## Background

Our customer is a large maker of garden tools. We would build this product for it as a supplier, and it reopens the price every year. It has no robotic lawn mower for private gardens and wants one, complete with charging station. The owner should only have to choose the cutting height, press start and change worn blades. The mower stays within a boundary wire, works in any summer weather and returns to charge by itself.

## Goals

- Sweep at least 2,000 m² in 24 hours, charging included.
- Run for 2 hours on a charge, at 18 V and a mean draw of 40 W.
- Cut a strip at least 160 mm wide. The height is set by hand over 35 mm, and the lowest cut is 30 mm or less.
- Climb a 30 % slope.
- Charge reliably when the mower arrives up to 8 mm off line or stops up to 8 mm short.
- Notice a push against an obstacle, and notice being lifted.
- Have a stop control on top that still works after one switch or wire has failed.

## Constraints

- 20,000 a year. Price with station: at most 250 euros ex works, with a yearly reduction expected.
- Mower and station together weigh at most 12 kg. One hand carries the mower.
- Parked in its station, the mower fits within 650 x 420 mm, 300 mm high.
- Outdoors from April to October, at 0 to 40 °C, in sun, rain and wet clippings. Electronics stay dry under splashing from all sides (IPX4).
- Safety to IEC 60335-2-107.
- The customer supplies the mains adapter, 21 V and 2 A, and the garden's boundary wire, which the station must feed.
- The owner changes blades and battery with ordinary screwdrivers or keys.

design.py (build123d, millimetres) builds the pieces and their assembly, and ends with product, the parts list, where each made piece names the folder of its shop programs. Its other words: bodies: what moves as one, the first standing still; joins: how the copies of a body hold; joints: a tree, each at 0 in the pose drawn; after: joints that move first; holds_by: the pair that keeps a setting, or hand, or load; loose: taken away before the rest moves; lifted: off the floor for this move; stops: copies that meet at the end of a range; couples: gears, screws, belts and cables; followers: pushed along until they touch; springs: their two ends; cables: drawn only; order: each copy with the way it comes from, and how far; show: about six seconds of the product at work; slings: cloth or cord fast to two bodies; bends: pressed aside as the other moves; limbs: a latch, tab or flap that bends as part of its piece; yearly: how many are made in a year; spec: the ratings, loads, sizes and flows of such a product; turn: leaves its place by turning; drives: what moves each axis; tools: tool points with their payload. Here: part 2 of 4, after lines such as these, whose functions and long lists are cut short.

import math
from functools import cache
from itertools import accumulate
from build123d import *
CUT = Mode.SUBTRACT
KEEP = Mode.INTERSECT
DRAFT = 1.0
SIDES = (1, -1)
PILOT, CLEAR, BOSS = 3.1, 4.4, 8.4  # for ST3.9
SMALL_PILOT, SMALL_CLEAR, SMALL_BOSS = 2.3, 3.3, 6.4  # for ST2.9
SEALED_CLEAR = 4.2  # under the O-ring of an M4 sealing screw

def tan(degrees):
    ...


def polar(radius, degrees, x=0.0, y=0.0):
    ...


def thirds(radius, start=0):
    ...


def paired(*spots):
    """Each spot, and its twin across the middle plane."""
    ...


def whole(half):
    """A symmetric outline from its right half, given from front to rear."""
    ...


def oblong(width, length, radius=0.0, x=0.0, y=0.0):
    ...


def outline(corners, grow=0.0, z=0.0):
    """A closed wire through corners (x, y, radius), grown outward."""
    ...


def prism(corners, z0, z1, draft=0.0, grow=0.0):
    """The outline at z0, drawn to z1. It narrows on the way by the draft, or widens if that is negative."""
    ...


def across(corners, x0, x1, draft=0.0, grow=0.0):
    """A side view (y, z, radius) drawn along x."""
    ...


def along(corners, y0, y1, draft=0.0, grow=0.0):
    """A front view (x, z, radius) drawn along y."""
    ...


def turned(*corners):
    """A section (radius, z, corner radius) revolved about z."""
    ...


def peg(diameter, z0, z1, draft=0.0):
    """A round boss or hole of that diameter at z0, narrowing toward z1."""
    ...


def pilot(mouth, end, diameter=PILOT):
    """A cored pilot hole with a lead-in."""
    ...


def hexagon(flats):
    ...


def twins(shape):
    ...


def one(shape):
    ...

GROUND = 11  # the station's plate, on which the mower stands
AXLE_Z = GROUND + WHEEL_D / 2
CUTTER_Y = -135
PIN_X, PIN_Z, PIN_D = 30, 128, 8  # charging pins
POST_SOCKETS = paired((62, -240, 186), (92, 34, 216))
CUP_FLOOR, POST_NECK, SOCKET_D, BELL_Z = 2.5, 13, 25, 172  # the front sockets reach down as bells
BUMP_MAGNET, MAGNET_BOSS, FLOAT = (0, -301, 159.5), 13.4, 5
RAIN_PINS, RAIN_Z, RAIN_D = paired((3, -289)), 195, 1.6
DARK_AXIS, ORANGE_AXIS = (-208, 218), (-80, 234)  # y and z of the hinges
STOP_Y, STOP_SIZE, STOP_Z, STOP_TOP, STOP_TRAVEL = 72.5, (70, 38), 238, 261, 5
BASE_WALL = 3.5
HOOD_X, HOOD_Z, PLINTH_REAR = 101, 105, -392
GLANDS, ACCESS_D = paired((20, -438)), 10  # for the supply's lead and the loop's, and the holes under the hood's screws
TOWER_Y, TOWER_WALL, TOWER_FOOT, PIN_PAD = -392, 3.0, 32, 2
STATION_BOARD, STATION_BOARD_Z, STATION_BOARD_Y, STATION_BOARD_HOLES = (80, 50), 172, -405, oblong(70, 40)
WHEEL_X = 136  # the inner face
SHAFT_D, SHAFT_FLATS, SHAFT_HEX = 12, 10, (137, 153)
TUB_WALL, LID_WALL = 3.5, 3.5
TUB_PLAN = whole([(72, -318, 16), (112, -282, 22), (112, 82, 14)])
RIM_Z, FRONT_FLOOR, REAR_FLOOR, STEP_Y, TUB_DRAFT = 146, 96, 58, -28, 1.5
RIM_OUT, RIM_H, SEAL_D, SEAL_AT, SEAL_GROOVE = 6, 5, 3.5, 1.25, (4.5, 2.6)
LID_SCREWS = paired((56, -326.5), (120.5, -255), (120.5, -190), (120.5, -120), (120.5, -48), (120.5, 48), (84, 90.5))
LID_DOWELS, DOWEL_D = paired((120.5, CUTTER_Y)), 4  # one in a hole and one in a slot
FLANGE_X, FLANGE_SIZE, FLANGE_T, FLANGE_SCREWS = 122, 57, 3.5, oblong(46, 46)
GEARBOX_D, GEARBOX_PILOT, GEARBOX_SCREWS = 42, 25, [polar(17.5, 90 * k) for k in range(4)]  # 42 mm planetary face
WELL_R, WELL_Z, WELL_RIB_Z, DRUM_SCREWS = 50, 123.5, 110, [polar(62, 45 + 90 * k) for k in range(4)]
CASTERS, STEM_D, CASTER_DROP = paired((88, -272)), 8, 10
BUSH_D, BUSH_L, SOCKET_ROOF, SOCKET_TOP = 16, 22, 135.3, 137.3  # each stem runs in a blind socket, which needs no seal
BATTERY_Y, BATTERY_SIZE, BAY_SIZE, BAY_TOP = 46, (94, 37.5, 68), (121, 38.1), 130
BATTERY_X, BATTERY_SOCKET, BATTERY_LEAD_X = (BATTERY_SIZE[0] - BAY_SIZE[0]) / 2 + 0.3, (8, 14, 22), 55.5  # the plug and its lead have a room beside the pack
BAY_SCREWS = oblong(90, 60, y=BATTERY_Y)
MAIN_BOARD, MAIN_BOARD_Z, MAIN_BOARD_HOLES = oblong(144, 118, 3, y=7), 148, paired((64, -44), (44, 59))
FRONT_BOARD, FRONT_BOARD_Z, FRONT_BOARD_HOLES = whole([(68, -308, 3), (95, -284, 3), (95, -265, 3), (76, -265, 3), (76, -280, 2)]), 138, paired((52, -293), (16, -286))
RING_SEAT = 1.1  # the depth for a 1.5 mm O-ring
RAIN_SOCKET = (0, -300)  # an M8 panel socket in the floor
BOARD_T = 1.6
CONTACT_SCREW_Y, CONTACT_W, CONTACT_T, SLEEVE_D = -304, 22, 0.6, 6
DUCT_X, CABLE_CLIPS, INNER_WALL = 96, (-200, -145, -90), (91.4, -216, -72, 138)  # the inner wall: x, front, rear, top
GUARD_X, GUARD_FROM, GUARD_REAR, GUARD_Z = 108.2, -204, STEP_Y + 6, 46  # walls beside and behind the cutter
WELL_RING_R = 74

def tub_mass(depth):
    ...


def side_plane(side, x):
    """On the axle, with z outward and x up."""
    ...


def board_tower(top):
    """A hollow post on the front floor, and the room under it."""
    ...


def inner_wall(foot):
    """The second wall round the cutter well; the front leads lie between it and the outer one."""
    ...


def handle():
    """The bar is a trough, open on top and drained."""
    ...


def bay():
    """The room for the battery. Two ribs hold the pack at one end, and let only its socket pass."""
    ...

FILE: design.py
def make_tub():
    """The sealed chassis: deep at the rear for gearmotors and battery, shallow over cutter and casters."""
    floor, well = FRONT_FLOOR + TUB_WALL, Pos(0, CUTTER_Y)
    towers = [(Pos(x, y), *board_tower(z)) for spots, z in ((MAIN_BOARD_HOLES[:2], MAIN_BOARD_Z), (FRONT_BOARD_HOLES, FRONT_BOARD_Z)) for x, y in spots]
    with BuildPart() as tub:
        add([tub_mass(0), prism(TUB_PLAN, RIM_Z, RIM_Z - RIM_H, 2, RIM_OUT), handle()] + [Pos(x, y) * peg(BOSS + 0.4, RIM_Z, RIM_Z - 13, DRAFT) for x, y in LID_SCREWS])
        add([Pos(x, y) * peg(BOSS + 0.4, RIM_Z, RIM_Z - RIM_H - 2, DRAFT) for x, y in LID_DOWELS])
        for side in SIDES:
            add([side_plane(side, FLANGE_X) * shape for shape in (peg(GEARBOX_D + 8.4, 0, -13, -0.6), *(Pos(u, v) * peg(BOSS - 0.6, 0, -13, -0.6) for u, v, _ in FLANGE_SCREWS))])
        add(twins(prism(oblong(4, GUARD_REAR + 3 - GUARD_FROM, 1.5, GUARD_X, (GUARD_REAR + 3 + GUARD_FROM) / 2), FRONT_FLOOR + 3, GUARD_Z, 0.8)))
        add(prism(oblong(2 * GUARD_X, 4, y=GUARD_REAR), REAR_FLOOR + 1, GUARD_Z, 0.8))
        add([prism(oblong(2, 14, 0, x, CONTACT_SCREW_Y), FRONT_FLOOR + 1, FRONT_FLOOR - 1.5) for x, _ in paired(*((PIN_X + side * (CONTACT_W / 2 + 1.25), 0) for side in SIDES))])
        add(tub_mass(TUB_WALL), mode=CUT)
        add(prism(TUB_PLAN, RIM_Z - SEAL_GROOVE[1], RIM_Z, grow=SEAL_AT + SEAL_GROOVE[0] / 2) - prism(TUB_PLAN, 140, 150, grow=SEAL_AT - SEAL_GROOVE[0] / 2), mode=CUT)

        inside = [well * peg(2 * WELL_R + 8, WELL_Z, floor - 1, -DRAFT)] + [well * Pos(x, y) * peg(BOSS, WELL_Z, floor - 1, -DRAFT) for x, y in DRUM_SCREWS]
        inside += [well * Rot(0, 0, 45 + 90 * k) * prism(oblong(7, 2.2, 0, WELL_R + 6, 0), WELL_Z - 4, floor - 1, -DRAFT) for k in range(4)]
        inside += [Pos(x, y) * peg(BUSH_D + 5.6, SOCKET_TOP, floor - 1, -DRAFT) for x, y in CASTERS]
        inside += [prism(oblong(*BAY_SIZE, 5, y=BATTERY_Y), BAY_TOP + 3, REAR_FLOOR + 1, -DRAFT, 3)] + [one(Pos(x, y) * peg(BOSS - 0.6, REAR_FLOOR + 14, REAR_FLOOR + 1, -0.6) & tub_mass(1)) for x, y, _ in BAY_SCREWS]
        inside += [Pos(x, y) * peg(SMALL_BOSS, MAIN_BOARD_Z, BAY_TOP + 2, -DRAFT) for x, y in MAIN_BOARD_HOLES[2:]] + [spot * post for spot, post, _, _ in towers]
        inside += [inner_wall(floor - 1)] + [prism(oblong(9, 2.4, 0, side * (DUCT_X + 8), y), floor + 18, floor - 1, -DRAFT) for side in SIDES for y in CABLE_CLIPS]
        inside += [prism(oblong(219, 2.2, 0, 0, -248), floor + 5, floor - 1, -DRAFT)] + [prism(oblong(2.2, 99, 0, x, y), floor + 5, floor - 1, -DRAFT) for x, y in paired((13, -265.5))]
        inside += [well * turned((WELL_RING_R - 1.4, floor - 1), (WELL_RING_R + 1.4, floor - 1), (WELL_RING_R + 1.2, WELL_RIB_Z + 3), (WELL_RING_R - 1.2, WELL_RIB_Z + 3))]
        inside += [well * Rot(0, 0, 22.5 + 45 * k) * prism(oblong(22, 2.2, 0, WELL_RING_R - 11, 0), WELL_RIB_Z - 1, floor - 1, -DRAFT) for k in range(8)]
        inside += [prism(oblong(2, 44, 0, x, -3), AXLE_Z - 12, REAR_FLOOR + 1, -0.7) - Plane.YZ * Pos(0, AXLE_Z) * peg(GEARBOX_D + 1, -120, 120) for x, _ in paired((88, 0), (36, 0))]
        add(inside)

        holes = [well * peg(2 * WELL_R, WELL_Z, FRONT_FLOOR, -DRAFT), bay(), prism(oblong(8, 14, 3, BATTERY_LEAD_X, BATTERY_Y), BAY_TOP - 1, BAY_TOP + 4)]
        holes += [Pos(x, y) * pilot(RIM_Z, RIM_Z - 11) for x, y in LID_SCREWS]
        holes += [prism(oblong(DOWEL_D + 0.15 + slot, DOWEL_D + 0.15, DOWEL_D / 2, x, y), RIM_Z, RIM_Z - RIM_H, 0.5) for (x, y), slot in zip(LID_DOWELS, (0, 1))]
        holes += [well * Pos(x, y) * shape for x, y in DRUM_SCREWS for shape in (pilot(WELL_Z, WELL_Z - 11), peg(4.4, FRONT_FLOOR, WELL_Z - 13.5, DRAFT))]
        holes += [Pos(x, y) * pilot(REAR_FLOOR, REAR_FLOOR + 11.5) for x, y, _ in BAY_SCREWS] + [Pos(x, y) * pilot(MAIN_BOARD_Z, BAY_TOP + 4, SMALL_PILOT) for x, y in MAIN_BOARD_HOLES[2:]]
        holes += [spot * shape for spot, _, room, hole in towers for shape in (room, hole)] + [Pos(*RAIN_SOCKET) * peg(8.2, FRONT_FLOOR, floor)]
        holes += [Pos(x, y, FRONT_FLOOR) * shape for x, y in paired((PIN_X, CONTACT_SCREW_Y)) for shape in (peg(SLEEVE_D + 0.15, 0, TUB_WALL), peg(SLEEVE_D + 3.8, 0, RING_SEAT))]
        seat, end = BUSH_D / 2 - 0.04, FRONT_FLOOR + BUSH_L
        socket = turned((0, FRONT_FLOOR), (seat + 0.5, FRONT_FLOOR), (seat, FRONT_FLOOR + 0.6), (seat, end), (seat - 0.45, end + 0.6), (seat - 0.65, SOCKET_ROOF), (0, SOCKET_ROOF))
        holes += [Pos(x, y) * socket for x, y in CASTERS]
        for side in SIDES:
            bore = turned((0, 0), (GEARBOX_D / 2 + 0.8, 0), (GEARBOX_D / 2 + 0.4, -0.6), (GEARBOX_D / 2 + 0.2, -17), (0, -17))
            holes += [side_plane(side, FLANGE_X) * shape for shape in (bore, *(Pos(u, v) * pilot(0, -11) for u, v, _ in FLANGE_SCREWS))]
        add(holes, mode=CUT)
    return tub.part


def make_lid_seal():
    """An endless silicone cord, which lies on the floor of the rim's groove."""
    path = outline(TUB_PLAN, SEAL_AT)
    with BuildPart() as seal:
        with BuildSketch(Plane(path @ 0, z_dir=path % 0)):
            Circle(SEAL_D / 2)
        sweep(path=path)
    return seal.part


LID_IN = -TUB_WALL - 0.3  # the lid's wall stands inside the tub's
LIP_PLAY, LID_SLOT = 1, (4.7, 5.6)  # the dowels place the lid; lip and screw slots leave room for shrinkage and warmth
FRONT_DECK, REAR_DECK, TURRET_Z, CONSOLE_Z = 158, 178, 201, 220
REAR_DECK_PLAN = whole([(84, -205, 14), (112, -160, 20), (112, 82, 14)])
TURRET_PLAN = whole([(51, CUTTER_Y - 51, 50), (51, CUTTER_Y + 22, 30), (36, CUTTER_Y + 46, 20), (36, -30)])
CONSOLE_PLAN = whole([(72, -48, 8), (72, 38, 8), (54, 50, 6), (54, 77, 9)])
POST_H, STOP_RING_TOP = 23.5, 177
KEYPAD_PLAN, KEYPAD_TONGUE = oblong(66, 38, 4, y=-21.5), (2.3, 1.4)  # squeezed to 1.8 in the lid's groove
KNOB_BEARING, NECK_D, NECK_SEAT = 207, 22, TURRET_Z - LID_WALL
DETENT_R, DETENT_Z, BALL_D, KNOB_SWING, HEIGHT_STEPS = 24, 212, 5, 150, 5
LUG_ANGLE = 4
KEYS, KEY_D, KEY_FOOT = [(x, y) for y in (-30, -13) for x in (-21, 0, 21)], 10, 5.3  # the feet stand 0.2 clear of the switches
LCD_Y, LCD_SIZE, LENS_SIZE = 18, (66, 28, 5.5), (72, 34, 1.5)
DISPLAY_BOARD, DISPLAY_BOARD_TOP, DISPLAY_BOARD_HOLES = oblong(96, 96, 3, y=6), 208, paired((42, -36), (42, -3), (42, 46))
SWITCH_AT, VENT_AT = (57, -16), (-88, 6)  # a 19.2 x 12.9 rocker cut-out and an M12 hole
STOP_SWITCHES, PLUNGER_H, PLUNGER_STROKE = paired((36, STOP_Y - 10)), 8.5, 6  # two M10 holes; the plungers stand 0.5 under the stop bar, and open at 1


def sector(inner, outer, start, end, z0, z1):
    edges = [Edge.make_three_point_arc(*((*polar(r, a), z0) for a in (start, (start + end) / 2, end))) for r in (inner, outer)]
    edges += [Edge.make_line((*polar(inner, a), z0), (*polar(outer, a), z0)) for a in (start, end)]
    return Solid.extrude(Face(Wire(edges)), (0, 0, z1 - z0))


def lid_mass(depth):
    steps = [(TUB_PLAN, LID_IN, RIM_Z - depth, FRONT_DECK), (REAR_DECK_PLAN, LID_IN, RIM_Z - depth, REAR_DECK), (TURRET_PLAN, 0, 160, TURRET_Z), (CONSOLE_PLAN, 0, 160, CONSOLE_Z)]
    solids = [prism(plan, z0, z1 - depth, 2, grow - depth + (RIM_Z - z0) * tan(2) * (z0 < 150)) for plan, grow, z0, z1 in steps]
    solids = [solid.fillet(5 - depth, solid.edges().group_by(Axis.Z)[-1]) for solid in solids]
    return one(solids[0].fuse(*solids[1:]))


def stop_ring():
    """The bell of a front socket meets this ring when the shell is bumped. A slit lets water out."""
    x, y, _ = POST_SOCKETS[0]
    foot, top = (SOCKET_D / 2 + FLOAT + (z - BELL_Z) * tan(DRAFT) for z in (FRONT_DECK - 1, STOP_RING_TOP))
    wall = turned((foot, FRONT_DECK - 1), (foot + 2.9, FRONT_DECK - 1), (top + 2.2, STOP_RING_TOP), (top, STOP_RING_TOP))
    return Pos(x, y) * (wall - Rot(0, 0, -45) * prism(oblong(10, 3, 0, top), FRONT_DECK, STOP_RING_TOP, -DRAFT))


def shell_guide():
    """A rear socket slides along this wall, so the shell swings about the middle between the two."""
    x, y, z = POST_SOCKETS[2]
    face = x - SOCKET_D / 2 - 0.4
    return prism(oblong(2.2, 18, 0, face - 1.3, y), z + 3.5, REAR_DECK - 1, -0.6).fuse(prism(oblong(9, 2.2, 0, face - 6, y), z - 2, REAR_DECK - 1, -0.6))


def keypad_band(width, z0, z1):
    return prism(KEYPAD_PLAN, z0, z1, grow=width / 2 - 1.5) - prism(KEYPAD_PLAN, z0, z1, grow=-width / 2 - 1.5)


def make_lid():
    """Closes the tub; it carries the console, the knob's bearing, and the shell's posts and stops."""
    knob = Pos(0, CUTTER_Y)
    posts = [(x, y, z - CUP_FLOOR - POST_H) for x, y, z in POST_SOCKETS]
    under = CONSOLE_Z - LID_WALL
    with BuildPart() as lid:
        add([lid_mass(0), prism(TUB_PLAN, RIM_Z, RIM_Z + LID_WALL, grow=RIM_OUT), prism(TUB_PLAN, RIM_Z, RIM_Z - 3, 15, -TUB_WALL - LIP_PLAY)])
        add([Pos(x, y) * peg(BOSS + 2, RIM_Z, RIM_Z + LID_WALL) for x, y in LID_SCREWS + LID_DOWELS])
        add([Pos(x, y, RIM_Z) * turned((0, 0), (DOWEL_D / 2, 0), (DOWEL_D / 2 - 0.05, -3), (DOWEL_D / 2 - 0.8, -4.5), (0, -4.5)) for x, y in LID_DOWELS])
        add(lid_mass(LID_WALL), mode=CUT)
        extras = [Pos(x, y) * turned((0, z), (9.5, z), (9.7, z - 3), (BOSS / 2, z - 3), (BOSS / 2 - 0.2, z - 13), (0, z - 13)) for x, y, z in posts[:2]]
        extras += [Pos(x, y) * peg(BOSS, z, REAR_DECK - 1, -DRAFT) for x, y, z in posts[2:]]
        extras += [Pos(x, y, 0) * prism(oblong(*size), z, REAR_DECK - 1, -DRAFT) for x, y, z in posts[2:] for size in ((18, 2), (2, 18))]
        extras += [knob * peg(NECK_D + 6, KNOB_BEARING, TURRET_Z - 1, -DRAFT), knob * Pos(0, -DETENT_R) * peg(BALL_D + 4, DETENT_Z + 0.8, TURRET_Z - 1, -DRAFT)]
        extras += [knob * sector(26.5, 29, 90 + KNOB_SWING + LUG_ANGLE, 450 - KNOB_SWING - LUG_ANGLE, TURRET_Z - 1, TURRET_Z + 6)]
        extras += [*twins(stop_ring()), *twins(shell_guide())]
        extras += [Pos(x, y) * peg(SMALL_BOSS, DISPLAY_BOARD_TOP, under + 1, -DRAFT) for x, y in DISPLAY_BOARD_HOLES]
        extras += [prism(oblong(210, 2, 0, 0, -224), FRONT_DECK - 9, FRONT_DECK - 2, -DRAFT)] + [prism(oblong(54, 2, 0, x, y), REAR_DECK - 9, REAR_DECK - 2, -DRAFT) for x, y in paired((78, -135), (78, -100), (78, -65))]
        add(extras)
        holes = [prism(oblong(*LID_SLOT, LID_SLOT[0] / 2 - 0.1, x, y), RIM_Z - 1, RIM_Z + 4) for x, y in LID_SCREWS] + [Pos(x, y) * pilot(z, z - 11) for x, y, z in posts]
        holes += [knob * turned((0, 195), (NECK_D / 2 + 0.9, 195), (NECK_D / 2 + 0.9, NECK_SEAT), (NECK_D / 2 + 0.15, NECK_SEAT + 1.5), (NECK_D / 2 + 0.15, 210), (0, 210)), knob * Pos(0, -DETENT_R) * peg(BALL_D + 0.3, TURRET_Z - 0.5, 215)]
        holes += [knob * Rot(0, 0, turn) * prism(oblong(1.6, 7, 0, 0, 39), TURRET_Z - 0.6, TURRET_Z + 1) for turn in detent_angles()]
        holes += [Pos(x, y) * pilot(DISPLAY_BOARD_TOP, under, SMALL_PILOT) for x, y in DISPLAY_BOARD_HOLES] + [Pos(x, y) * peg(KEY_D + 0.8, under - 1, CONSOLE_Z + 1) for x, y in KEYS]
        holes += [prism(oblong(*LENS_SIZE[:2], 3, y=LCD_Y), CONSOLE_Z - LENS_SIZE[2], CONSOLE_Z + 1, grow=0.15), prism(oblong(*LENS_SIZE[:2], 6, y=LCD_Y), under - 1, CONSOLE_Z, grow=-5)]
        holes += [keypad_band(KEYPAD_TONGUE[0] - 0.5, under, under + 2.2), prism(oblong(17, 24, 1, *SWITCH_AT), under, CONSOLE_Z - 2)]
        holes += [prism(oblong(12.9, 19.2, 0, *SWITCH_AT), under - 1, CONSOLE_Z + 1)]
        holes += [Pos(*VENT_AT) * peg(12.2, REAR_DECK - 4, REAR_DECK + 1)] + [Pos(x, y) * peg(10.2, under - 1, CONSOLE_Z + 1) for x, y in STOP_SWITCHES]
        add(holes, mode=CUT)
    return lid.part


def detent_angles():
    return [-KNOB_SWING + 2 * KNOB_SWING * k / (HEIGHT_STEPS - 1) for k in range(HEIGHT_STEPS)]


def make_keypad():
    """A silicone mat with six keys. It stands on the board, at z = 0, and its tongue seals in a groove of the lid."""
    high = CONSOLE_Z - LID_WALL - DISPLAY_BOARD_TOP
    with BuildPart() as mat:
        add([prism(KEYPAD_PLAN, 0, high, DRAFT), keypad_band(KEYPAD_TONGUE[0], high, high + KEYPAD_TONGUE[1])])
        add(prism(KEYPAD_PLAN, 0, high - 1.2, 2, -2.3), mode=CUT)
        with Locations(*KEYS):
            add(turned((0, KEY_FOOT), (1.8, KEY_FOOT), (2, high - 1), (KEY_D / 2, high - 1), (KEY_D / 2 - 0.2, high + 4.7, 1), (0, high + 4.7)))
    return mat.part


def make_lens():
    with BuildPart() as lens:
        with BuildSketch():
            RectangleRounded(*LENS_SIZE[:2], 3)
        extrude(amount=LENS_SIZE[2])
    return lens.part


POST_SLEEVE = (4.1, 5.2, 2.6)  # the screw clamps this, and squeezes the post's foot by 0.4


def make_post():
    """A hollow rubber post: the shell rests on its collar, and its head, with a ramp on each side, snaps through the socket."""
    neck = POST_H + CUP_FLOOR
    with BuildPart() as post:
        add(turned((POST_SLEEVE[1] / 2, 0), (9.3, 0), (9.3, 2.5), (7, 4.5), (7, POST_H - 4.5), (9.5, POST_H - 2.5), (9.5, POST_H), (POST_NECK / 2 - 0.05, POST_H), (POST_NECK / 2 - 0.05, neck),
                   (POST_NECK / 2 + 1.3, neck + 0.8), (POST_NECK / 2 + 1.3, neck + 2), (5.4, neck + 6), (4.3, neck + 6), (4, 3), (POST_SLEEVE[1] / 2, 3)))
    return post.part


BAY_COVER_T, BAY_COVER_RIB, BAY_SEAL = 3.0, 6, (4.5, 2)


def make_battery_cover():
    """It hangs under the floor from z = 0, with a groove for its seal, a lip that enters the bay and ribs against bowing."""
    mouth, foot = oblong(*BAY_SIZE, 5), -BAY_COVER_T - BAY_COVER_RIB
    with BuildPart() as cover:
        add(prism(oblong(BAY_SIZE[0] + 18, 70, 8), 0, -BAY_COVER_T))
        add(prism(mouth, -BAY_COVER_T, foot, DRAFT, 4.4) - prism(mouth, -BAY_COVER_T, foot, -DRAFT, 2.2))
        add([prism(oblong(2.2, BAY_SIZE[1] + 6, 0, x), -BAY_COVER_T, foot, DRAFT) for x, _ in paired(BAY_SCREWS[0][:2])])
        add(prism(mouth, 0, 2.5, grow=0.9) - prism(mouth, 0, 3, grow=-0.9))
        add(prism(mouth, -1.5, 1, grow=BAY_SEAL[0] + 1.35) - prism(mouth, -2, 2, grow=BAY_SEAL[0] - 1.35), mode=CUT)
        with Locations(*((x, y - BATTERY_Y) for x, y, _ in BAY_SCREWS)):
            Hole(CLEAR / 2, 5)
    return cover.part


def make_battery_seal():
    path = outline(oblong(*BAY_SIZE, 5), BAY_SEAL[0])
    with BuildPart() as seal:
        with BuildSketch(Plane(path @ 0, z_dir=path % 0)):
            Circle(BAY_SEAL[1] / 2)
        sweep(path=path)
    return seal.part


PAD_SIZE = (88, 32, 6)  # squeezed to 4


def make_battery_pad():
    with BuildPart() as pad:
        with BuildSketch():
            RectangleRounded(*PAD_SIZE[:2], 4)
        extrude(amount=PAD_SIZE[2])
    return pad.part


def make_battery():
    """Ten 18650 cells, five in series and two in parallel, shrunk in a sleeve with their protection board. A keyed socket on one end faces down."""
    (wide, deep, high), (nose, nose_w, mouth) = BATTERY_SIZE, BATTERY_SOCKET
    cell = 18.8
    with BuildPart() as pack:
        with BuildSketch():
            with GridLocations(cell, deep - cell, 5, 2):
                Circle(cell / 2 - 0.02)
            Rectangle(wide - cell, deep - 7)
            Rectangle(wide - 7, deep - cell)
        extrude(amount=high)
        add(prism(oblong(nose + 5, nose_w, 1, wide / 2 + (nose - 5) / 2), mouth, mouth + 20))
    return pack.part


CONTACT_BEND, CONTACT_CORNER, CONTACT_TAIL, CONTACT_HOLE = 2, 3, 8, 4.3
CONTACT_Y, CONTACT_RAMP, CONTACT_LIP, CONTACT_SLOPE = -355, 16, 6, 20
CONTACT_FREE = 8  # degrees by which the ramp stands higher when free: 2.3 mm at the crest, which presses the pin with 5.5 N


def contact_line():
    """The middle of the strip in side view, from its tail to its lip. The crest lies under the charging pin."""
    reach, crest, rise_ = CONTACT_Y - CONTACT_SCREW_Y, PIN_Z - PIN_D / 2 + 0.1 - FRONT_FLOOR, tan(CONTACT_SLOPE)
    return [(CONTACT_TAIL, -CONTACT_T / 2), (reach, -CONTACT_T / 2), (reach, crest - CONTACT_RAMP * rise_), (reach + CONTACT_RAMP, crest), (reach + CONTACT_RAMP + CONTACT_LIP, crest - CONTACT_LIP * rise_)]


def make_contact():
    """A bronze leaf that wipes along the underside of the charging pin. Its screw stands at the origin, under the floor."""
    with BuildPart() as leaf:
        with BuildSketch(Plane.YZ):
            with BuildLine():
                FilletPolyline(*contact_line(), radius=CONTACT_BEND + CONTACT_T / 2)
            trace(line_width=CONTACT_T)
        extrude(amount=CONTACT_W / 2, both=True)
        ends = [face for face in leaf.faces() if abs(face.area - CONTACT_W * CONTACT_T) < 0.01]
        fillet([edge for face in ends for edge in face.edges().sort_by(SortBy.LENGTH)[:2]], CONTACT_CORNER)
        Hole(CONTACT_HOLE / 2, 2)
    return leaf.part


def rain_pin_section():
    r = RAIN_D / 2
    return [(0, -9), (r - 0.25, -9), (r, -8.5), (r, 0), (RAIN_D, 0), (RAIN_D, 1.2, 0.8), (0, 1.2)]


def make_rain_pin():
    """A headed stainless pin; the lead is crimped to its tail."""
    with BuildPart() as pin:
        add(turned(*rain_pin_section()))
    return pin.part


# ---------------------------------------------------------------- wheel drives, about z, from the gearbox's face outward

GEARBOX_L, MOTOR_L, ENCODER_L = 44, 52, 10
GROMMET_AT, GROMMET_L = (0, 10), 2  # the lead leaves along the axis, so it goes ahead of the motor through the tub's bore
FLANGE_BEARING_Z, FLANGE_SEAL_Z, FLANGE_BOSS = 2, 8.5, 13.5  # seats for a 6801 bearing and a 12 x 22 x 5 lip seal


def make_gearmotor_case():
    """Planetary gearbox, brushed motor and encoder cap."""
    motor, tail = -GEARBOX_L, -GEARBOX_L - MOTOR_L
    with BuildPart() as case:
        add(turned((6.03, 1.6), (8.5, 1.6), (8.5, 2), (GEARBOX_PILOT / 2 - 0.03, 2), (GEARBOX_PILOT / 2 - 0.03, 0), (20.5, 0), (GEARBOX_D / 2, -0.5), (GEARBOX_D / 2, motor), (19.5, motor), (19.5, motor - 3), (20.5, motor - 3),
                   (20.5, tail, 1.5), (18, tail), (18, tail - ENCODER_L, 2), (0, tail - ENCODER_L), (0, -19.05), (13.05, -19.05), (13.05, -14.95), (6.03, -14.95)))
        add(Pos(*GROMMET_AT) * peg(7, tail - ENCODER_L, tail - ENCODER_L - GROMMET_L))
        with Locations(*GEARBOX_SCREWS):
            Hole(2, 9)
    return case.part


def make_gearmotor_shaft():
    start, end = (x - FLANGE_X for x in SHAFT_HEX)
    with BuildPart() as shaft:
        add(turned((0, -19), (13, -19), (13, -15), (SHAFT_D / 2, -15), (SHAFT_D / 2, start - 0.5), (SHAFT_D / 2 - 0.3, start), (0, start)))
        add(prism(hexagon(SHAFT_FLATS), start, end))
        add(peg(5, end - 13, end), mode=CUT)
    return shaft.part


def make_motor_flange():
    """Carries a gearmotor on the tub, with the lip seal, a groove for the O-ring, and the outer bearing, which the gearbox's pilot shuts in."""
    with BuildPart() as flange:
        add(prism(oblong(FLANGE_SIZE, FLANGE_SIZE, 5.5), 0, FLANGE_T, 2))
        add(peg(26.8, FLANGE_BOSS, 1, -DRAFT))
        add([Rot(0, 0, 45 + 90 * k) * along([(12, 2), (27, 2), (27, 4), (12, 12)], -1, 1) & Rot(0, 0, 45 + 90 * k) * prism(oblong(60, 2), 2, 13, DRAFT) for k in range(4)])
        add(turned((0, 0), (GEARBOX_PILOT / 2 + 0.4, 0), (GEARBOX_PILOT / 2 + 0.03, 0.5), (GEARBOX_PILOT / 2 + 0.03, 2), (10.9, 2), (10.46, 2.5), (10.46, FLANGE_BEARING_Z + 5), (9, FLANGE_BEARING_Z + 5), (9, FLANGE_SEAL_Z),
                   (11, FLANGE_SEAL_Z), (11, FLANGE_BOSS - 0.6), (11.4, FLANGE_BOSS), (0, FLANGE_BOSS)), mode=CUT)
        add(turned((22.15, 0), (24.85, 0), (24.85, 1.5), (22.15, 1.5)), mode=CUT)
        add([Pos(u, v) * peg(d, -1, FLANGE_T + 0.1) for spots, d in ((GEARBOX_SCREWS, SEALED_CLEAR), (FLANGE_SCREWS, CLEAR)) for u, v, *_ in spots], mode=CUT)
    return flange.part


# ---------------------------------------------------------------- casters, about the stem, trailing toward +y

CASTER_D, CASTER_W, CASTER_TRAIL, CASTER_SEAT = 70, 22, 24, 3
CASTER_Z = GROUND + CASTER_D / 2
FORK_TOP, FORK_GAP, FORK_WALL, STEM_FOOT = 92, 25, 3.5, 79
STEM_CLIP_Z = FRONT_FLOOR + BUSH_L + CASTER_DROP
STEM_TOP = STEM_CLIP_Z + 5
LIFT_MAGNET, LIFT_MAGNET_Z = (6, 4), STEM_TOP - 2.5  # N42, its marked north pole up, toward the back of the south-pole Hall switch
AXLE_D, AXLE_CLIP = 6, FORK_GAP / 2 + FORK_WALL + 0.2
STEM_RING, AXLE_RING = (7, 14, 0.95), (5, 11, 0.75)  # DIN 6799: groove, outside, groove width


def fork_arch(wall):
    """The room between the legs, or with a wall their outside. They spread toward the axle."""
    drop = FORK_TOP - CASTER_Z
    return along(whole([(FORK_GAP / 2 + wall + 12 * tan(0.6), CASTER_Z - 12), (FORK_GAP / 2 + wall - drop * tan(0.6), FORK_TOP - FORK_WALL + wall, 1.5 + wall)]), wall - 24, 44 - wall)


def make_fork():
    """Moulded over the knurled foot of its stem."""
    legs = [(-11.4, FORK_TOP), (-11, FORK_TOP - 16, 10), (CASTER_TRAIL - 7, CASTER_Z - 9, 8), (CASTER_TRAIL + 10, CASTER_Z - 9, 8), (CASTER_TRAIL + 2, FORK_TOP)]
    with BuildPart() as fork:
        add(fork_arch(FORK_WALL))
        add(fork_arch(0), mode=CUT)
        add(across(legs, -30, 30), mode=KEEP)
        add([peg(14.6, STEM_FOOT, FORK_TOP - 1, -DRAFT), prism(oblong(FORK_GAP + 1, 2.2), STEM_FOOT + 1, FORK_TOP - 1, -DRAFT)])
        add([turned(*stem_section(False)), fork_eye()], mode=CUT)
    return fork.part


def fork_eye():
    return Plane.YZ * Pos(CASTER_TRAIL, CASTER_Z) * peg(AXLE_D + 0.1, -25, 25)


def stem_section(grooved):
    r, (groove, _, slot) = STEM_D / 2 - 0.03, STEM_RING
    neck = [(r, STEM_CLIP_Z), (groove / 2, STEM_CLIP_Z), (groove / 2, STEM_CLIP_Z + slot), (r, STEM_CLIP_Z + slot)] if grooved else []
    pocket = LIFT_MAGNET[0] / 2 + 0.05
    return [(0, STEM_FOOT), (r - 0.6, STEM_FOOT), (r, STEM_FOOT + 1), (r, FORK_TOP), (7, FORK_TOP), (7, FORK_TOP + 2), (r, FORK_TOP + 2), *neck,
            (r, STEM_TOP - 0.6), (r - 0.35, STEM_TOP), (pocket, STEM_TOP), (pocket, LIFT_MAGNET_Z), (0, LIFT_MAGNET_Z)]


def make_stem():
    """Stainless, so that it leaves the magnet's field alone. Its foot is knurled for the fork, a clip limits its drop, and the magnet sits in its top."""
    with BuildPart() as stem:
        add(turned(*stem_section(True)))
    return stem.part


def axle_section(grooved):
    groove, _, slot = AXLE_RING
    r, head = AXLE_D / 2 - 0.01, -FORK_GAP / 2 - FORK_WALL - 0.1
    neck = [(r, AXLE_CLIP), (groove / 2, AXLE_CLIP), (groove / 2, AXLE_CLIP + slot), (r, AXLE_CLIP + slot)] if grooved else []
    return [(0, head - 2), (4.5, head - 2), (5, head - 1.5), (5, head), (r, head), *neck, (r, AXLE_CLIP + 2.5), (r - 0.5, AXLE_CLIP + 3.2), (0, AXLE_CLIP + 3.2)]


def make_axle():
    with BuildPart() as axle:
        add(turned(*axle_section(True)))
    return axle.part


def make_caster_wheel():
    """A crowned rim on a web, with a seat for a 608 bearing in each end of its hub. The spacers' flanges keep the bearings on their shoulders."""
    r, w = CASTER_D / 2, CASTER_W / 2
    half = [(9.5, CASTER_SEAT), (10.96, CASTER_SEAT), (11.02, 9.5), (11.5, 10), (13.8, 10), (14, 1.5, 1), (r - 3.8, 1.5, 1), (r - 3.5, w), (r - 0.8, w, 1.2), (r, 0)]
    with BuildPart() as wheel:
        add(turned(*half, *((x, -z, *rest) for x, z, *rest in reversed(half[:-1]))))
        with PolarLocations(22.7, 6):
            add([prism(oblong(19.4, 2), 0, way * 8, 1.5) for way in SIDES])
    return wheel.part


# ---------------------------------------------------------------- cutting unit, about its own axis, at the middle height

CUT_HEIGHT, CUT_TRAVEL, CUT_D = 42.5, 35, 180
BLADE_Z = GROUND + CUT_HEIGHT
BLADE_SIZE, BLADE_EYE, BLADE_HOLE, BLADE_BEVEL = (35, 18, 0.6), 9, 6, 20
BLADE_R = CUT_D / 2 - (BLADE_SIZE[0] - BLADE_EYE) - 0.5  # the corners run on the cutting circle
DISC_Z, DISC_T, DISC_D = BLADE_Z + 1.2, 3.0, 150
HUB_Z = DISC_Z + DISC_T
HUB_FLANGE, HUB_BODY, HUB_SPIGOT, HUB_BORE, HUB_SCREW_R = (36, 6), (18, 17), (14, 2.5), 8, 13  # from HUB_Z
KEY_W, KEYWAY_R, HUB_WASHER = 2, 5, (4.3, 12, 1.6)  # a DIN 6885 key 2 x 2 and a DIN 7349 washer
CUP_Z, CUP_H, CUP_R, CUP_WALL = BLADE_Z + 22, 89, 34, 2.6
CUP_TOP = CUP_Z + CUP_H
CUTTER_FACE, CUTTER_SIZE, CUTTER_SCREW_R = CUP_Z + 9, (57, 42), 20
CUTTER_PILOT, CUTTER_SHAFT, CUTTER_SEAL, CUTTER_SLOT = (22, 2), 10, (18, 5), (3.6, 26.5)  # the slot along the can clocks the motor: width, floor
SHIELD_SCREWS = thirds(24, 60)
CUTTER_TIP = HUB_Z - HUB_SPIGOT[1] + 0.5 - CUTTER_FACE  # the shaft ends inside the hub, so that the washer bears on the hub
GUIDES, GUIDE_D, GUIDE_L = thirds(37, 30), 7, 20
DRUM_FOOT, DRUM_TOP, DRUM_FLANGE = 116, 190, 4
BEAD_R, BEAD, BEAD_GROOVE = 52, 2.4, (3.6, 1.8)  # the bellows' bead, which the drum squeezes by a quarter
LEAD, STARTS, CORE_R, CREST_R, THREAD_Z = 42, 6, 17.5, 20, (146, 195)
GROOVE_HALF = (1.17, 2.85)  # at the core and just outside the crest
NUT_H, NUT_PLATE, TOOTH_H = 10, 2.5, 8
KNOB_R, KNOB_Z, KNOB_TOP, SQUARE, SQUARE_TOP = 32, 202, 224, 10, 216
SHIELD_R, SHIELD_T, SHIELD_RIM = 100, 2.5, BLADE_Z - 5
EASE, BORE_EASE, HUB_FILLET = 0.5, 0.3, 1


def make_cutter_stator():
    (d, high), (spigot, drop), (slot, floor), bore = CUTTER_SIZE, CUTTER_PILOT, CUTTER_SLOT, CUTTER_SHAFT / 2 + 0.03
    with BuildPart() as stator:
        add(turned((bore, 0.2 - drop), (spigot / 2 - 0.4, 0.2 - drop), (spigot / 2 - 0.02, 0.6 - drop), (spigot / 2 - 0.02, 0), (d / 2 - 0.5, 0), (d / 2, 0.5), (d / 2, 9), (d / 2 - 0.7, 9), (d / 2 - 0.7, high - 8), (d / 2, high - 8),
                   (d / 2, high, 2), (0, high), (0, high - 1.95), (bore, high - 1.95), (bore, high - 7.95), (14.5, high - 7.95), (14.5, 9.95), (bore, 9.95)))
        add([Pos(x, y) * peg(4, 0, 9) for x, y in thirds(CUTTER_SCREW_R)] + [prism(oblong(slot, 6, 0, 0, -floor - 3), 0, high)], mode=CUT)
    return stator.part


def make_cutter_rotor():
    """Its shaft is stepped for the hub, and comes with a key and a tapped end."""
    high, r, end = CUTTER_SIZE[1], CUTTER_SHAFT / 2 - 0.01, HUB_BORE / 2 - 0.01
    tip, shoulder = CUTTER_TIP, HUB_Z + HUB_BODY[1] - CUTTER_FACE
    with BuildPart() as rotor:
        add(turned((0, tip), (end - 0.5, tip), (end, tip + 0.5), (end, shoulder), (r, shoulder), (r, 10), (14, 10), (14, high - 8), (r, high - 8), (r, high - 2), (0, high - 2)))
        add(across(oblong(KEY_W - 0.04, 10, 0.9, 0, tip + 10), end - 1.2, KEYWAY_R - 0.2))
        add(peg(4, tip, tip + 13), mode=CUT)
    return rotor.part


def cup_mass():
    return turned((0, CUP_Z), (CUP_R - CUP_H * tan(0.5), CUP_Z), (CUP_R, CUP_TOP), (0, CUP_TOP))


def cable_notch():
    return along([(-4, CUP_TOP - 12, 3), (4, CUP_TOP - 12, 3), (4.6, CUP_TOP + 1), (-4.6, CUP_TOP + 1)], 25, 40)

def make_cup():
    """Holds the cutter motor by its spigot, over the lip seal; a rib inside clocks it. Three ribs outside guide the cup in the drum and take the nut's screws."""
    floor, (spigot, drop), (seal, seal_h), (slot, slot_r) = CUP_Z + 3, CUTTER_PILOT, CUTTER_SEAL, CUTTER_SLOT
    register = CUTTER_FACE - drop
    with BuildPart() as cup:
        add([cup_mass()] + [Pos(x, y) * peg(GUIDE_D + 0.3, CUP_TOP, CUP_TOP - GUIDE_L, 0.5) for x, y in GUIDES])
        add(peg(2 * (CUP_R - CUP_WALL), CUP_TOP, floor, 0.6), mode=CUT)
        add([peg(spigot + 4.6, CUTTER_FACE, floor - 1, -DRAFT)] + [Pos(x, y) * peg(BOSS + 0.6, CUTTER_FACE, floor - 1, -DRAFT) for x, y in thirds(CUTTER_SCREW_R) + SHIELD_SCREWS])
        add(prism(oblong(slot - 0.2, 5.5, 0, 0, -slot_r - 3), floor - 1, CUP_TOP - GUIDE_L - 2, 0.55))
        holes = [turned((0, CUP_Z), (CUTTER_SHAFT / 2 + 0.6, CUP_Z), (CUTTER_SHAFT / 2 + 0.6, register - seal_h), (seal / 2, register - seal_h), (seal / 2, register - 0.5), (seal / 2 + 0.4, register),
                        (spigot / 2 + 0.03, register), (spigot / 2 + 0.03, CUTTER_FACE - 0.5), (spigot / 2 + 0.5, CUTTER_FACE), (0, CUTTER_FACE))]
        holes += [Pos(x, y) * peg(SEALED_CLEAR, CUP_Z, CUTTER_FACE) for x, y in thirds(CUTTER_SCREW_R)] + [Pos(x, y) * pilot(CUP_Z, CUTTER_FACE - 1.4) for x, y in SHIELD_SCREWS]
        holes += [Pos(x, y) * pilot(CUP_TOP, CUP_TOP - 17, SMALL_PILOT) for x, y in GUIDES]
        add(holes + [cable_notch()], mode=CUT)
    return cup.part


def make_drum():
    """Guides the cup. Its flange has a lip that centres it on the tub's cutter well, and a groove that clamps the bellows' bead there."""
    flange, bore, web, (groove, deep), lip = WELL_Z + DRUM_FLANGE, CUP_R + 0.2, WELL_Z + BELLOWS_T + 0.1, BEAD_GROOVE, WELL_R + 4.2
    with BuildPart() as drum:
        add(turned((0, DRUM_FOOT), (37, DRUM_FOOT), (37.15, web), (BEAD_R - groove / 2, web), (BEAD_R - groove / 2, WELL_Z + deep), (BEAD_R + groove / 2, WELL_Z + deep), (BEAD_R + groove / 2, WELL_Z), (lip, WELL_Z),
                   (lip + 0.05, WELL_Z - 2), (lip + 0.55, WELL_Z - 2.5), (56.9, WELL_Z - 2.5), (57, WELL_Z), (56.9, flange), (38, flange), (37.2, DRUM_TOP), (0, DRUM_TOP)))
        add([Rot(0, 0, 45 + 90 * k) * prism(oblong(13, 12, 0, 61.5, 0)[2:] + [(68, -6, 5.9), (68, 6, 5.9)], WELL_Z, flange, 2) for k in range(4)])
        add([Pos(x, y) * peg(GUIDE_D + 6.2, DRUM_TOP, flange - 1, -0.6) for x, y in GUIDES])
        add([Rot(0, 0, 45 + 90 * k) * (along([(36, flange - 1), (56, flange - 1), (56, flange + 1), (36, flange + 16)], -2, 2) & prism(oblong(120, 2.4), flange - 1, flange + 17, DRAFT)) for k in range(4)])
        holes = [turned((0, DRUM_FOOT), (bore, DRUM_FOOT), (bore + 0.68, DRUM_TOP - 0.6), (bore + 1.2, DRUM_TOP), (0, DRUM_TOP))] + [Pos(x, y) * peg(CLEAR, WELL_Z, flange) for x, y in DRUM_SCREWS]
        holes += [Pos(x, y) * peg(GUIDE_D + 0.4, CUP_TOP - GUIDE_L - CUT_TRAVEL / 2, DRUM_TOP, -0.5) for x, y in GUIDES]
        add(holes + [along([(-5, 133, 4), (5, 133, 4), (6, DRUM_TOP + 1), (-6, DRUM_TOP + 1)], 25, 45)], mode=CUT)
    return drum.part


def twisted(face, z0, z1):
    """A section that turns with the height screw's right-hand lead, which is at 0 degrees at the nut's lower face."""
    turn = lambda z: 360 * (z - CUP_TOP) / LEAD
    return Solid.extrude_linear_with_rotation(Pos(0, 0, z0) * Rot(0, 0, turn(z0)) * face, (0, 0, z0), (0, 0, z1 - z0), turn(z1) - turn(z0))


def lobe(root, crest, root_half, crest_half):
    """One thread in section, as edges from root to root; the half widths are in degrees."""
    flank = lambda way: Edge.make_three_point_arc(*((*polar(root + (crest - root) * t, way * (root_half + (crest_half - root_half) * t)), 0) for t in (0, 0.5, 1)))
    return [flank(-1), Edge.make_three_point_arc(*((*polar(crest, a), 0) for a in (-crest_half, 0, crest_half))), flank(1)]


def thread_groove(turns):
    """A length of one start's groove, which begins on +x at z = 0."""
    with BuildPart() as groove:
        with BuildSketch(Plane.XZ):
            Polygon((CORE_R, -GROOVE_HALF[0]), (CREST_R + 0.5, -GROOVE_HALF[1]), (CREST_R + 0.5, GROOVE_HALF[1]), (CORE_R, GROOVE_HALF[0]), align=None)
        sweep(path=Edge.make_helix(LEAD, LEAD * turns, CORE_R), is_frenet=True)
    return groove.part


def make_height_screw():
    """A sleeve with six starts. Its neck runs in the lid on an O-ring, and its square takes the knob."""
    low, high = THREAD_Z
    neck, groove, cutter = NECK_D / 2, TURRET_Z + 0.5, thread_groove(0.75)
    with BuildPart() as screw:
        add(peg(2 * CREST_R, low, high))
        add([Pos(0, 0, CUP_TOP + LEAD * turn / 360) * Rot(0, 0, turn + 360 * k / STARTS) * cutter for k in range(STARTS) for turn in (-210, 60)], mode=CUT)
        add(turned((0, high), (CREST_R + 1, high), (CREST_R + 1, NECK_SEAT - 0.2), (neck, NECK_SEAT - 0.2), (neck, groove), (neck - 1.5, groove), (neck - 1.5, groove + 2.7), (neck, groove + 2.7), (neck, KNOB_BEARING - 0.6), (neck - 0.5, KNOB_BEARING), (0, KNOB_BEARING)))
        add(prism(oblong(SQUARE, SQUARE, 2), SQUARE_TOP, KNOB_BEARING, -0.5, -0.1))
        add([turned((0, low), (15.2, low), (14.7, high), (7.6, high), (7.4, KNOB_BEARING - 3), (0, KNOB_BEARING - 3)), pilot(SQUARE_TOP, SQUARE_TOP - 11)], mode=CUT)
    return screw.part


def make_lift_nut():
    """Three helical teeth in a ring, on a plate that closes the cup."""
    bore = CREST_R + 0.3
    tooth = Face(Wire(lobe(bore + 0.4, CORE_R + 0.3, 22.8, 8.9) + [Edge.make_three_point_arc(*((*polar(bore + 0.4, a), 0) for a in (-22.8, 0, 22.8)))]))
    with BuildPart() as nut:
        add([peg(2 * CUP_R - 0.6, CUP_TOP, CUP_TOP + NUT_PLATE), peg(2 * bore + 5.4, CUP_TOP + NUT_H, CUP_TOP + 1, -DRAFT)] + [Pos(x, y) * peg(GUIDE_D, CUP_TOP, CUP_TOP + NUT_PLATE) for x, y in GUIDES])
        add([turned((0, CUP_TOP), (bore, CUP_TOP), (bore + 0.1, CUP_TOP + NUT_H - 0.6), (bore + 0.7, CUP_TOP + NUT_H), (0, CUP_TOP + NUT_H))] + [Pos(x, y) * peg(SMALL_CLEAR - 0.2, CUP_TOP, CUP_TOP + 3) for x, y in GUIDES], mode=CUT)
        with PolarLocations(0, 3):
            add(twisted(tooth, CUP_TOP, CUP_TOP + TOOTH_H))
    return nut.part


def make_knob():
    """A fluted cap with a square socket, a notched track for the detent ball, a stop lug and a pointer."""
    top, track = KNOB_TOP - 2.5, DETENT_Z + BALL_D / 2 - 0.9
    with BuildPart() as knob:
        add(turned((0, KNOB_Z), (KNOB_R, KNOB_Z), (KNOB_R - 0.5, KNOB_TOP, 3), (0, KNOB_TOP)))
        add(peg(2 * KNOB_R - 5, KNOB_Z, top, DRAFT), mode=CUT)
        with PolarLocations(KNOB_R - 0.6, 12):
            add(peg(4, KNOB_Z, KNOB_TOP - 3, 1.2))
        add([peg(16, KNOB_BEARING, top + 1, -DRAFT),
             turned((11.4, KNOB_BEARING), (13.6, KNOB_BEARING), (13.8, top + 1), (11.2, top + 1)), turned((DETENT_R - 1.3, track), (DETENT_R + 1.3, track), (DETENT_R + 1.5, top + 1), (DETENT_R - 1.5, top + 1)),
             sector(27, KNOB_R - 1.5, 90 - LUG_ANGLE, 90 + LUG_ANGLE, KNOB_Z, top + 1), prism([(-3, 17), (3, 17), (0, 28)], KNOB_TOP - 1, KNOB_TOP + 0.8)])
        notch = along([(-2.3, track - 0.01), (2.3, track - 0.01), (0, DETENT_Z + BALL_D / 2 / math.cos(math.radians(30)))], -DETENT_R - 2, -DETENT_R + 2)
        holes = [Rot(0, 0, turn) * notch for turn in detent_angles()]
        add(holes + [prism(oblong(SQUARE, SQUARE, 2), KNOB_BEARING, SQUARE_TOP, 0.5, 0.06), peg(CLEAR, SQUARE_TOP - 1, KNOB_TOP), peg(9.4, SQUARE_TOP + 3, KNOB_TOP + 1, -DRAFT)], mode=CUT)
    return knob.part


BELLOWS_FOLDS, BELLOWS_R, BELLOWS_T, CUFF, CUFF_STRETCH = 3, (39, 46), 1.0, 7, 0.2
TIE_BORE, TIE_Z, TIE_W = 68.3, CUP_Z + 1.5, 3.6


def bellows_line():
    """The inner face of the bellows, from the cup's foot to the flange under the drum."""
    low, high = CUP_Z + 0.5 + CUFF, WELL_Z + BELLOWS_T
    step = (high - low - 1.5) / (2 * BELLOWS_FOLDS + 1)
    folds = [(BELLOWS_R[(k + 1) % 2] - BELLOWS_T, low + 1.5 + step * (k + 1)) for k in range(2 * BELLOWS_FOLDS + 1)]
    foot = CUP_R - CUP_H * tan(0.5) - CUFF_STRETCH
    return [(foot, low - CUFF), (foot + 0.05, low + 1), *folds]


def make_bellows():
    """Its cuff has two ridges, between which the tie lies; its flange ends in a bead that seals the drum to the tub."""
    inner = bellows_line()
    (r0, z0), (r1, z1), *folds, (top, _) = inner
    outer = [(r0 + 1.2 * BELLOWS_T, z0), (r1 + 1.2 * BELLOWS_T, z1 - 0.7), *((r + 1.7 * BELLOWS_T, z) for r, z in folds), (top + 0.5, WELL_Z)]
    near, far, crest = BEAD_R - BEAD / 2, BEAD_R + BEAD / 2, WELL_Z + BEAD
    with BuildPart() as bellows:
        add(turned(*inner, (near, WELL_Z + BELLOWS_T), (near, crest, 1.1), (far, crest, 1.1), (far, WELL_Z), *reversed(outer)))
        add([turned(*oblong(1.8, 0.8, 0, TIE_BORE / 2 + 0.4, TIE_Z + rise)) for rise in (-0.5, TIE_W + 0.45)])
    return bellows.part


def make_shield():
    """A dish whose rim reaches below the blades and their screws, with a collar round the hub as a labyrinth."""
    under, knee, rim = CUP_Z - SHIELD_T, BLADE_Z + 5.5, SHIELD_RIM
    with BuildPart() as shield:
        add(turned((10, CUP_Z), (10, under - 2.5), (12, under - 2.5), (12.1, under), (79, under, 10), (SHIELD_R - 6.5, knee, 6), (SHIELD_R - 5.5, rim), (SHIELD_R, rim), (SHIELD_R, rim + SHIELD_T),
                   (SHIELD_R - 3.3, rim + SHIELD_T), (SHIELD_R - 4.1, knee + 1.2, 8), (80, CUP_Z, 12.5)))
        add([Pos(x, y) * peg(8.4, under, CUP_Z) for x, y in thirds(CUTTER_SCREW_R)] + [Pos(x, y) * peg(CLEAR, under, CUP_Z) for x, y in SHIELD_SCREWS], mode=CUT)
    return shield.part


def make_hub():
    """Turned aluminium with a keyway; its flange stands on z = 0. A screw in the shaft's end draws it up against the shaft's shoulder."""
    (flange, thick), (body, high), (spigot, drop) = HUB_FLANGE, HUB_BODY, HUB_SPIGOT
    with BuildPart() as hub:
        add(turned((HUB_BORE / 2, -drop), (spigot / 2 - EASE, -drop), (spigot / 2, EASE - drop), (spigot / 2, 0, 0.4), (flange / 2 - EASE, 0), (flange / 2, EASE), (flange / 2, thick - EASE), (flange / 2 - EASE, thick),
                   (body / 2, thick, HUB_FILLET), (body / 2, high - EASE), (body / 2 - EASE, high), (HUB_BORE / 2 + BORE_EASE, high), (HUB_BORE / 2, high - BORE_EASE)))
        with Locations(*thirds(HUB_SCREW_R, 60)):
            add(peg(4, 0, thick), mode=CUT)
        add(prism(oblong(KEYWAY_R, KEY_W, 0, KEYWAY_R / 2), -drop, high), mode=CUT)
    return hub.part


def make_disc():
    """A flat disc with a rim, ribs and three bosses for the blades' inserts. It lies on z = 0."""
    with BuildPart() as disc:
        add(turned((HUB_SPIGOT[0] / 2 + 0.05, 0), (DISC_D / 2, 0), (DISC_D / 2 - 0.2, 7), (DISC_D / 2 - 2.4, 7), (DISC_D / 2 - 2.6, DISC_T), (HUB_SPIGOT[0] / 2 + 0.6, DISC_T), (HUB_SPIGOT[0] / 2 + 0.05, DISC_T - 0.55)))
        with PolarLocations(46.5, 6):
            add(prism(oblong(53, 2), 6, 2, -DRAFT))
        with PolarLocations(BLADE_R, 3):
            add(peg(10.4, 10, 2, -DRAFT))
            add(peg(5, 0, 8), mode=CUT)
        with Locations(*thirds(HUB_SCREW_R, 60)):
            add(peg(4.3, 0, DISC_T), mode=CUT)
    return disc.part


def make_blade():
    """Stainless strip with an edge ground on both long sides. Its eye is at the origin."""
    long, wide, thick = BLADE_SIZE
    bevel = thick / tan(BLADE_BEVEL)
    with BuildPart() as blade:
        add(across([(-wide / 2, 0), (wide / 2, 0), (wide / 2 - bevel, thick), (bevel - wide / 2, thick)], -BLADE_EYE, long - BLADE_EYE))
        with Locations((0, 0), (long - 2 * BLADE_EYE, 0)):
            Hole(BLADE_HOLE / 2, 2)
    return blade.part


# ---------------------------------------------------------------- boards, bare, with their undersides on z = 0

# Where the leads plug in
MAIN_PLUGS = {"battery": (62, 44), "switch": (62, 14), "charge": (62, -22), "left": (34, -45), "right": (-34, -45), "cutter": (5, -45), "halls": (-14, -45), "front": (-64, -20), "display": (-2, 60),
              "stop 1": (54, 58), "stop 2": (-54, 58)}
FRONT_PLUGS = {"main": (-34, -287.5), "rain": (0, -287.5)}
DISPLAY_PLUG = (0, 47)
STATION_TERMINALS = {"supply": (20, -18), "pins": (0, -18), "loop": (-20, -18)}


def bare_board(corners, holes):
    with BuildPart() as board:
        add(prism(corners, 0, BOARD_T))
        with Locations(*(hole[:2] for hole in holes)):
            Hole(1.6, 2 * BOARD_T)
    return board.part


def make_main_board():
    return bare_board(MAIN_BOARD, MAIN_BOARD_HOLES)


def make_front_board():
    return bare_board(FRONT_BOARD, FRONT_BOARD_HOLES)


def make_display_board():
    return bare_board(DISPLAY_BOARD, DISPLAY_BOARD_HOLES)


def make_station_board():
    return bare_board(oblong(*STATION_BOARD, 2), STATION_BOARD_HOLES)


# ---------------------------------------------------------------- springs and standard parts

# Wire, outside, active coils, free and fitted length
STOP_SPRING = (0.8, 12, 6, 36, 25.5)  # two give 9 to 13 N
DETENT_SPRING = (0.7, 4.6, 7, 12.2, 9.7)  # 12.6 N: the notch holds three times the torque of the cutting unit's weight
CASTER_SPRING = (0.4, 10.2, 6, 19, 6.4)  # 0.5 to 0.1 N: it helps a lifted caster's weight to drop it, but can't raise the nose on the steepest slope
BARREL_Z = 1.9  # of a ring terminal
STATION_LEAD_D = 4.5  # two cores of 0.75 mm2


def solid_of(*corners):
    with BuildPart() as part:
        add(turned(*corners))
    return part.part


def make_tube(bore, outside, high):
    """Washers, spacers, bearing rings, magnets, inserts and springs."""
    return solid_of((bore / 2, 0), (outside / 2, 0), (outside / 2, high), (bore / 2, high))


def make_tapping_screw(d, length):
    return solid_of((0, -length), (0.1 * d, -length), (d / 2, 0.8 * d - length), (d / 2, 0), (0.95 * d, 0), (0.95 * d, 0.48 * d), (0.63 * d, 0.83 * d), (0, 0.83 * d))


def make_button_screw(d, length):
    return solid_of((0, -length), (d / 2, -length), (d / 2, 0), (0.95 * d, 0), (0.95 * d, 0.1 * d), (0.4 * d, 0.55 * d), (0, 0.55 * d))


def make_cap_screw(d, length):
    return solid_of((0, -length), (d / 2, -length), (d / 2, 0), (0.875 * d, 0), (0.875 * d, d), (0, d))


def make_blade_screw():
    return solid_of((0, -5.5), (2, -5.5), (2, 0), (2.85, 0), (2.85, 1.2), (5, 1.2), (5, 2), (3, 3.2), (0, 3.2))


def make_nut(d, flats, high):
    with BuildPart() as nut:
        add(prism(hexagon(flats), 0, high))
        Hole(d / 2, 2 * high)
    return nut.part


def make_o_ring(bore, cord):
    with BuildPart() as ring_:
        Torus((bore + cord) / 2, cord / 2)
    return ring_.part


def make_lip_seal(bore, outside, high):
    return solid_of((bore / 2 - 0.1, 0.6), (bore / 2 + 0.8, 0), (outside / 2, 0), (outside / 2, high), (outside / 2 - 1.2, high), (outside / 2 - 1.2, 1.4), (bore / 2 + 1.2, 1.4), (bore / 2 + 1.2, high - 1), (bore / 2 - 0.1, high - 1))


def make_clip(groove, outside, slot):
    with BuildPart() as clip:
        add(make_tube(groove, outside, slot - 0.05))
        add(prism(oblong(outside, 0.85 * groove, 0, outside / 2, 0), 0, 1), mode=CUT)
    return clip.part


def make_bush():
    bore, r = STEM_D / 2 + 0.02, BUSH_D / 2
    return solid_of((bore + 0.4, -2), (r + 2, -2), (r + 2, 0), (r, 0), (r, BUSH_L - 0.7), (r - 0.5, BUSH_L), (bore, BUSH_L), (bore, -1.6))


def make_spacer():
    """The flanged sleeve that carries a 608 bearing on a 6 mm axle."""
    return solid_of((3.03, 0), (3.99, 0), (3.99, CASTER_SEAT + 7), (5.5, CASTER_SEAT + 7), (5.5, FORK_GAP / 2 - 0.2), (3.03, FORK_GAP / 2 - 0.2))


def make_cable_tie(bore):
    with BuildPart() as tie:
        add([make_tube(bore, bore + 2, TIE_W), prism(oblong(4, 4.6, 0.8, bore / 2 + 2.5, 0), 0, TIE_W)])
    return tie.part


def make_supply_socket():
    """A sealed two-pole socket, moulded on the end of its lead."""
    return solid_of((0, 0), (3.5, 0), (4.2, 8), (7, 10), (7, 26), (5.2, 26), (5.2, 17), (0, 17))


def make_blanking_plug():
    """A closed grommet, which stands on the underside of its wall."""
    r = ACCESS_D / 2
    return solid_of((0, -1.5), (r + 2, -1.5, 0.8), (r + 2, 0), (r + 0.1, 0), (r + 0.1, BASE_WALL), (r + 1, BASE_WALL), (r - 0.6, BASE_WALL + 2), (r - 1.8, BASE_WALL + 2), (r - 1.8, 0), (0, 0))


def make_rain_socket():
    """Its flange seals on the floor's underside, at z = 0."""
    return solid_of((0, -10), (4, -10), (4, -2), (6, -2), (6, 0), (4, 0), (4, 9), (3, 9), (3, 12), (0, 12))


RAIN_ELBOW = (-19, 20)  # where the lead leaves the angled plug: height and reach


def make_rain_plug():
    z, reach = RAIN_ELBOW
    with BuildPart() as plug:
        add([turned((4, -3), (5.5, -3), (5.5, -12), (4.5, -12), (4.5, z - 4.5, 2), (0, z - 4.5), (0, -10), (4, -10)), Plane.XZ * Pos(0, z) * peg(8, 0, reach, 3)])
    return plug.part


def make_stop_switch():
    """Its bezel seals on the console, at z = 0."""
    floor = -PLUNGER_STROKE - 1.55
    return solid_of((0, -18), (3.5, -18), (3.5, -14), (5, -14), (5, 0), (7, 0), (7, 2, 0.8), (2.55, 2), (2.55, 0.05), (3.55, 0.05), (3.55, floor), (0, floor))


def make_stop_plunger():
    return solid_of((0, -1.5), (3.5, -1.5), (3.5, 0), (2.5, 0), (2.5, PLUNGER_H, 1.5), (0, PLUNGER_H))


def make_stop_spring():
    wire, outside, _, _, fitted = STOP_SPRING
    return make_tube(outside - 2 * wire, outside, fitted)


def make_detent_spring():
    wire, outside, _, _, fitted = DETENT_SPRING
    return make_tube(outside - 2 * wire, outside, fitted)


def make_caster_spring():
    wire, outside, _, _, fitted = CASTER_SPRING
    return make_tube(outside - 2 * wire, outside, fitted)


def make_lock_nut():
    """M4, with a nylon insert."""
    with BuildPart() as nut:
        add([make_nut(4, 7, 3.2), Pos(0, 0, 3.2) * make_tube(4, 6.6, 1.8)])
    return nut.part


def make_ball():
    with BuildPart() as ball:
        Sphere(BALL_D / 2)
    return ball.part


def make_ring_terminal(d):
    with BuildPart() as terminal:
        add([make_tube(0, 2 * d, 0.8), prism(oblong(8, 3.4, 0, d + 2, 0), 0, 0.8), Plane.YZ * Pos(0, BARREL_Z) * peg(3.6, d + 2, d + 9)])
        Hole(d / 2 + 0.15, 2)
    return terminal.part


def make_gland():
    with BuildPart() as gland:
        add([turned((0, -8), (6, -8), (6, 5.5), (8.3, 5.5), (8.3, 17), (6, 22), (0, 22)), prism(hexagon(15), 0, 3.5)])
        Hole(STATION_LEAD_D / 2, 30)
    return gland.part


def make_vent():
    return solid_of((3, -10), (6, -10), (6, 0), (8.5, 0), (8.5, 6, 2), (0, 6), (0, 4), (3, 4))


def make_switch():
    with BuildPart() as switch:
        add([prism(oblong(21, 15), 0, 2), prism(oblong(19, 12.7), -11, 0), prism(oblong(7.8, 4.8), -17, -11), along([(-8.3, 2), (8.3, 2), (8.3, 5), (-8.3, 3)], -5, 5)])
    return switch.part


def make_lcd():
    with BuildPart() as lcd:
        Box(*LCD_SIZE, align=(Align.CENTER, Align.CENTER, Align.MIN))
    return lcd.part


# ---------------------------------------------------------------- places

UP, DOWN, AHEAD, BEHIND, RIGHT, LEFT = (0, 0, 1), (0, 0, -1), (0, -1, 0), (0, 1, 0), (1, 0, 0), (-1, 0, 0)
FLIP = Rot(180, 0, 0)
CUTTER = Pos(0, CUTTER_Y)
MOTORS = [side_plane(side, FLANGE_X).location for side in SIDES]
WHEELS = [side_plane(side, WHEEL_X).location for side in SIDES]
SWIVELS = [Pos(x, y) for x, y in CASTERS]
ROLLERS = [swivel * Pos(0, CASTER_TRAIL, CASTER_Z) * Rot(0, 90, 0) for swivel in SWIVELS]
HINGES = [Pos(0, y, z) for y, z in (DARK_AXIS, ORANGE_AXIS)]
BLADES = [CUTTER * Rot(0, 0, 120 * k) * Pos(BLADE_R, 0) for k in range(3)]
PINS = [Plane((x, TOWER_Y + PIN_PAD, PIN_Z), x_dir=(-x, 0, 0), z_dir=BEHIND).location for x, _ in paired((PIN_X, 0))]
CONTACTS = [Pos(x, y, FRONT_FLOOR) for x, y in paired((PIN_X, CONTACT_SCREW_Y))]
STATION_PCB = Plane((0, STATION_BOARD_Y, STATION_BOARD_Z), x_dir=RIGHT, z_dir=AHEAD).location
POSTS = [Pos(x, y, z - CUP_FLOOR - POST_H) for x, y, z in POST_SOCKETS]
BUTTON = Pos(0, STOP_Y)
STATION_GLANDS = [Pos(x, y, HOOD_Z - BASE_WALL) * FLIP for x, y in GLANDS]
SUPPLY_END = (64, -399, 7)  # the supply socket lies behind its notch, through which it is drawn out
STOPS = [Pos(x, y, CONSOLE_Z) for x, y in STOP_SWITCHES]
PIN_GRIP, CASTER_SPRING_Z = PIN_PAD + TOWER_WALL + 0.5, STEM_CLIP_Z + STEM_RING[2] - 0.05
VENT, RAIN_PORT = Pos(*VENT_AT, REAR_DECK), Pos(*RAIN_SOCKET, FRONT_FLOOR)
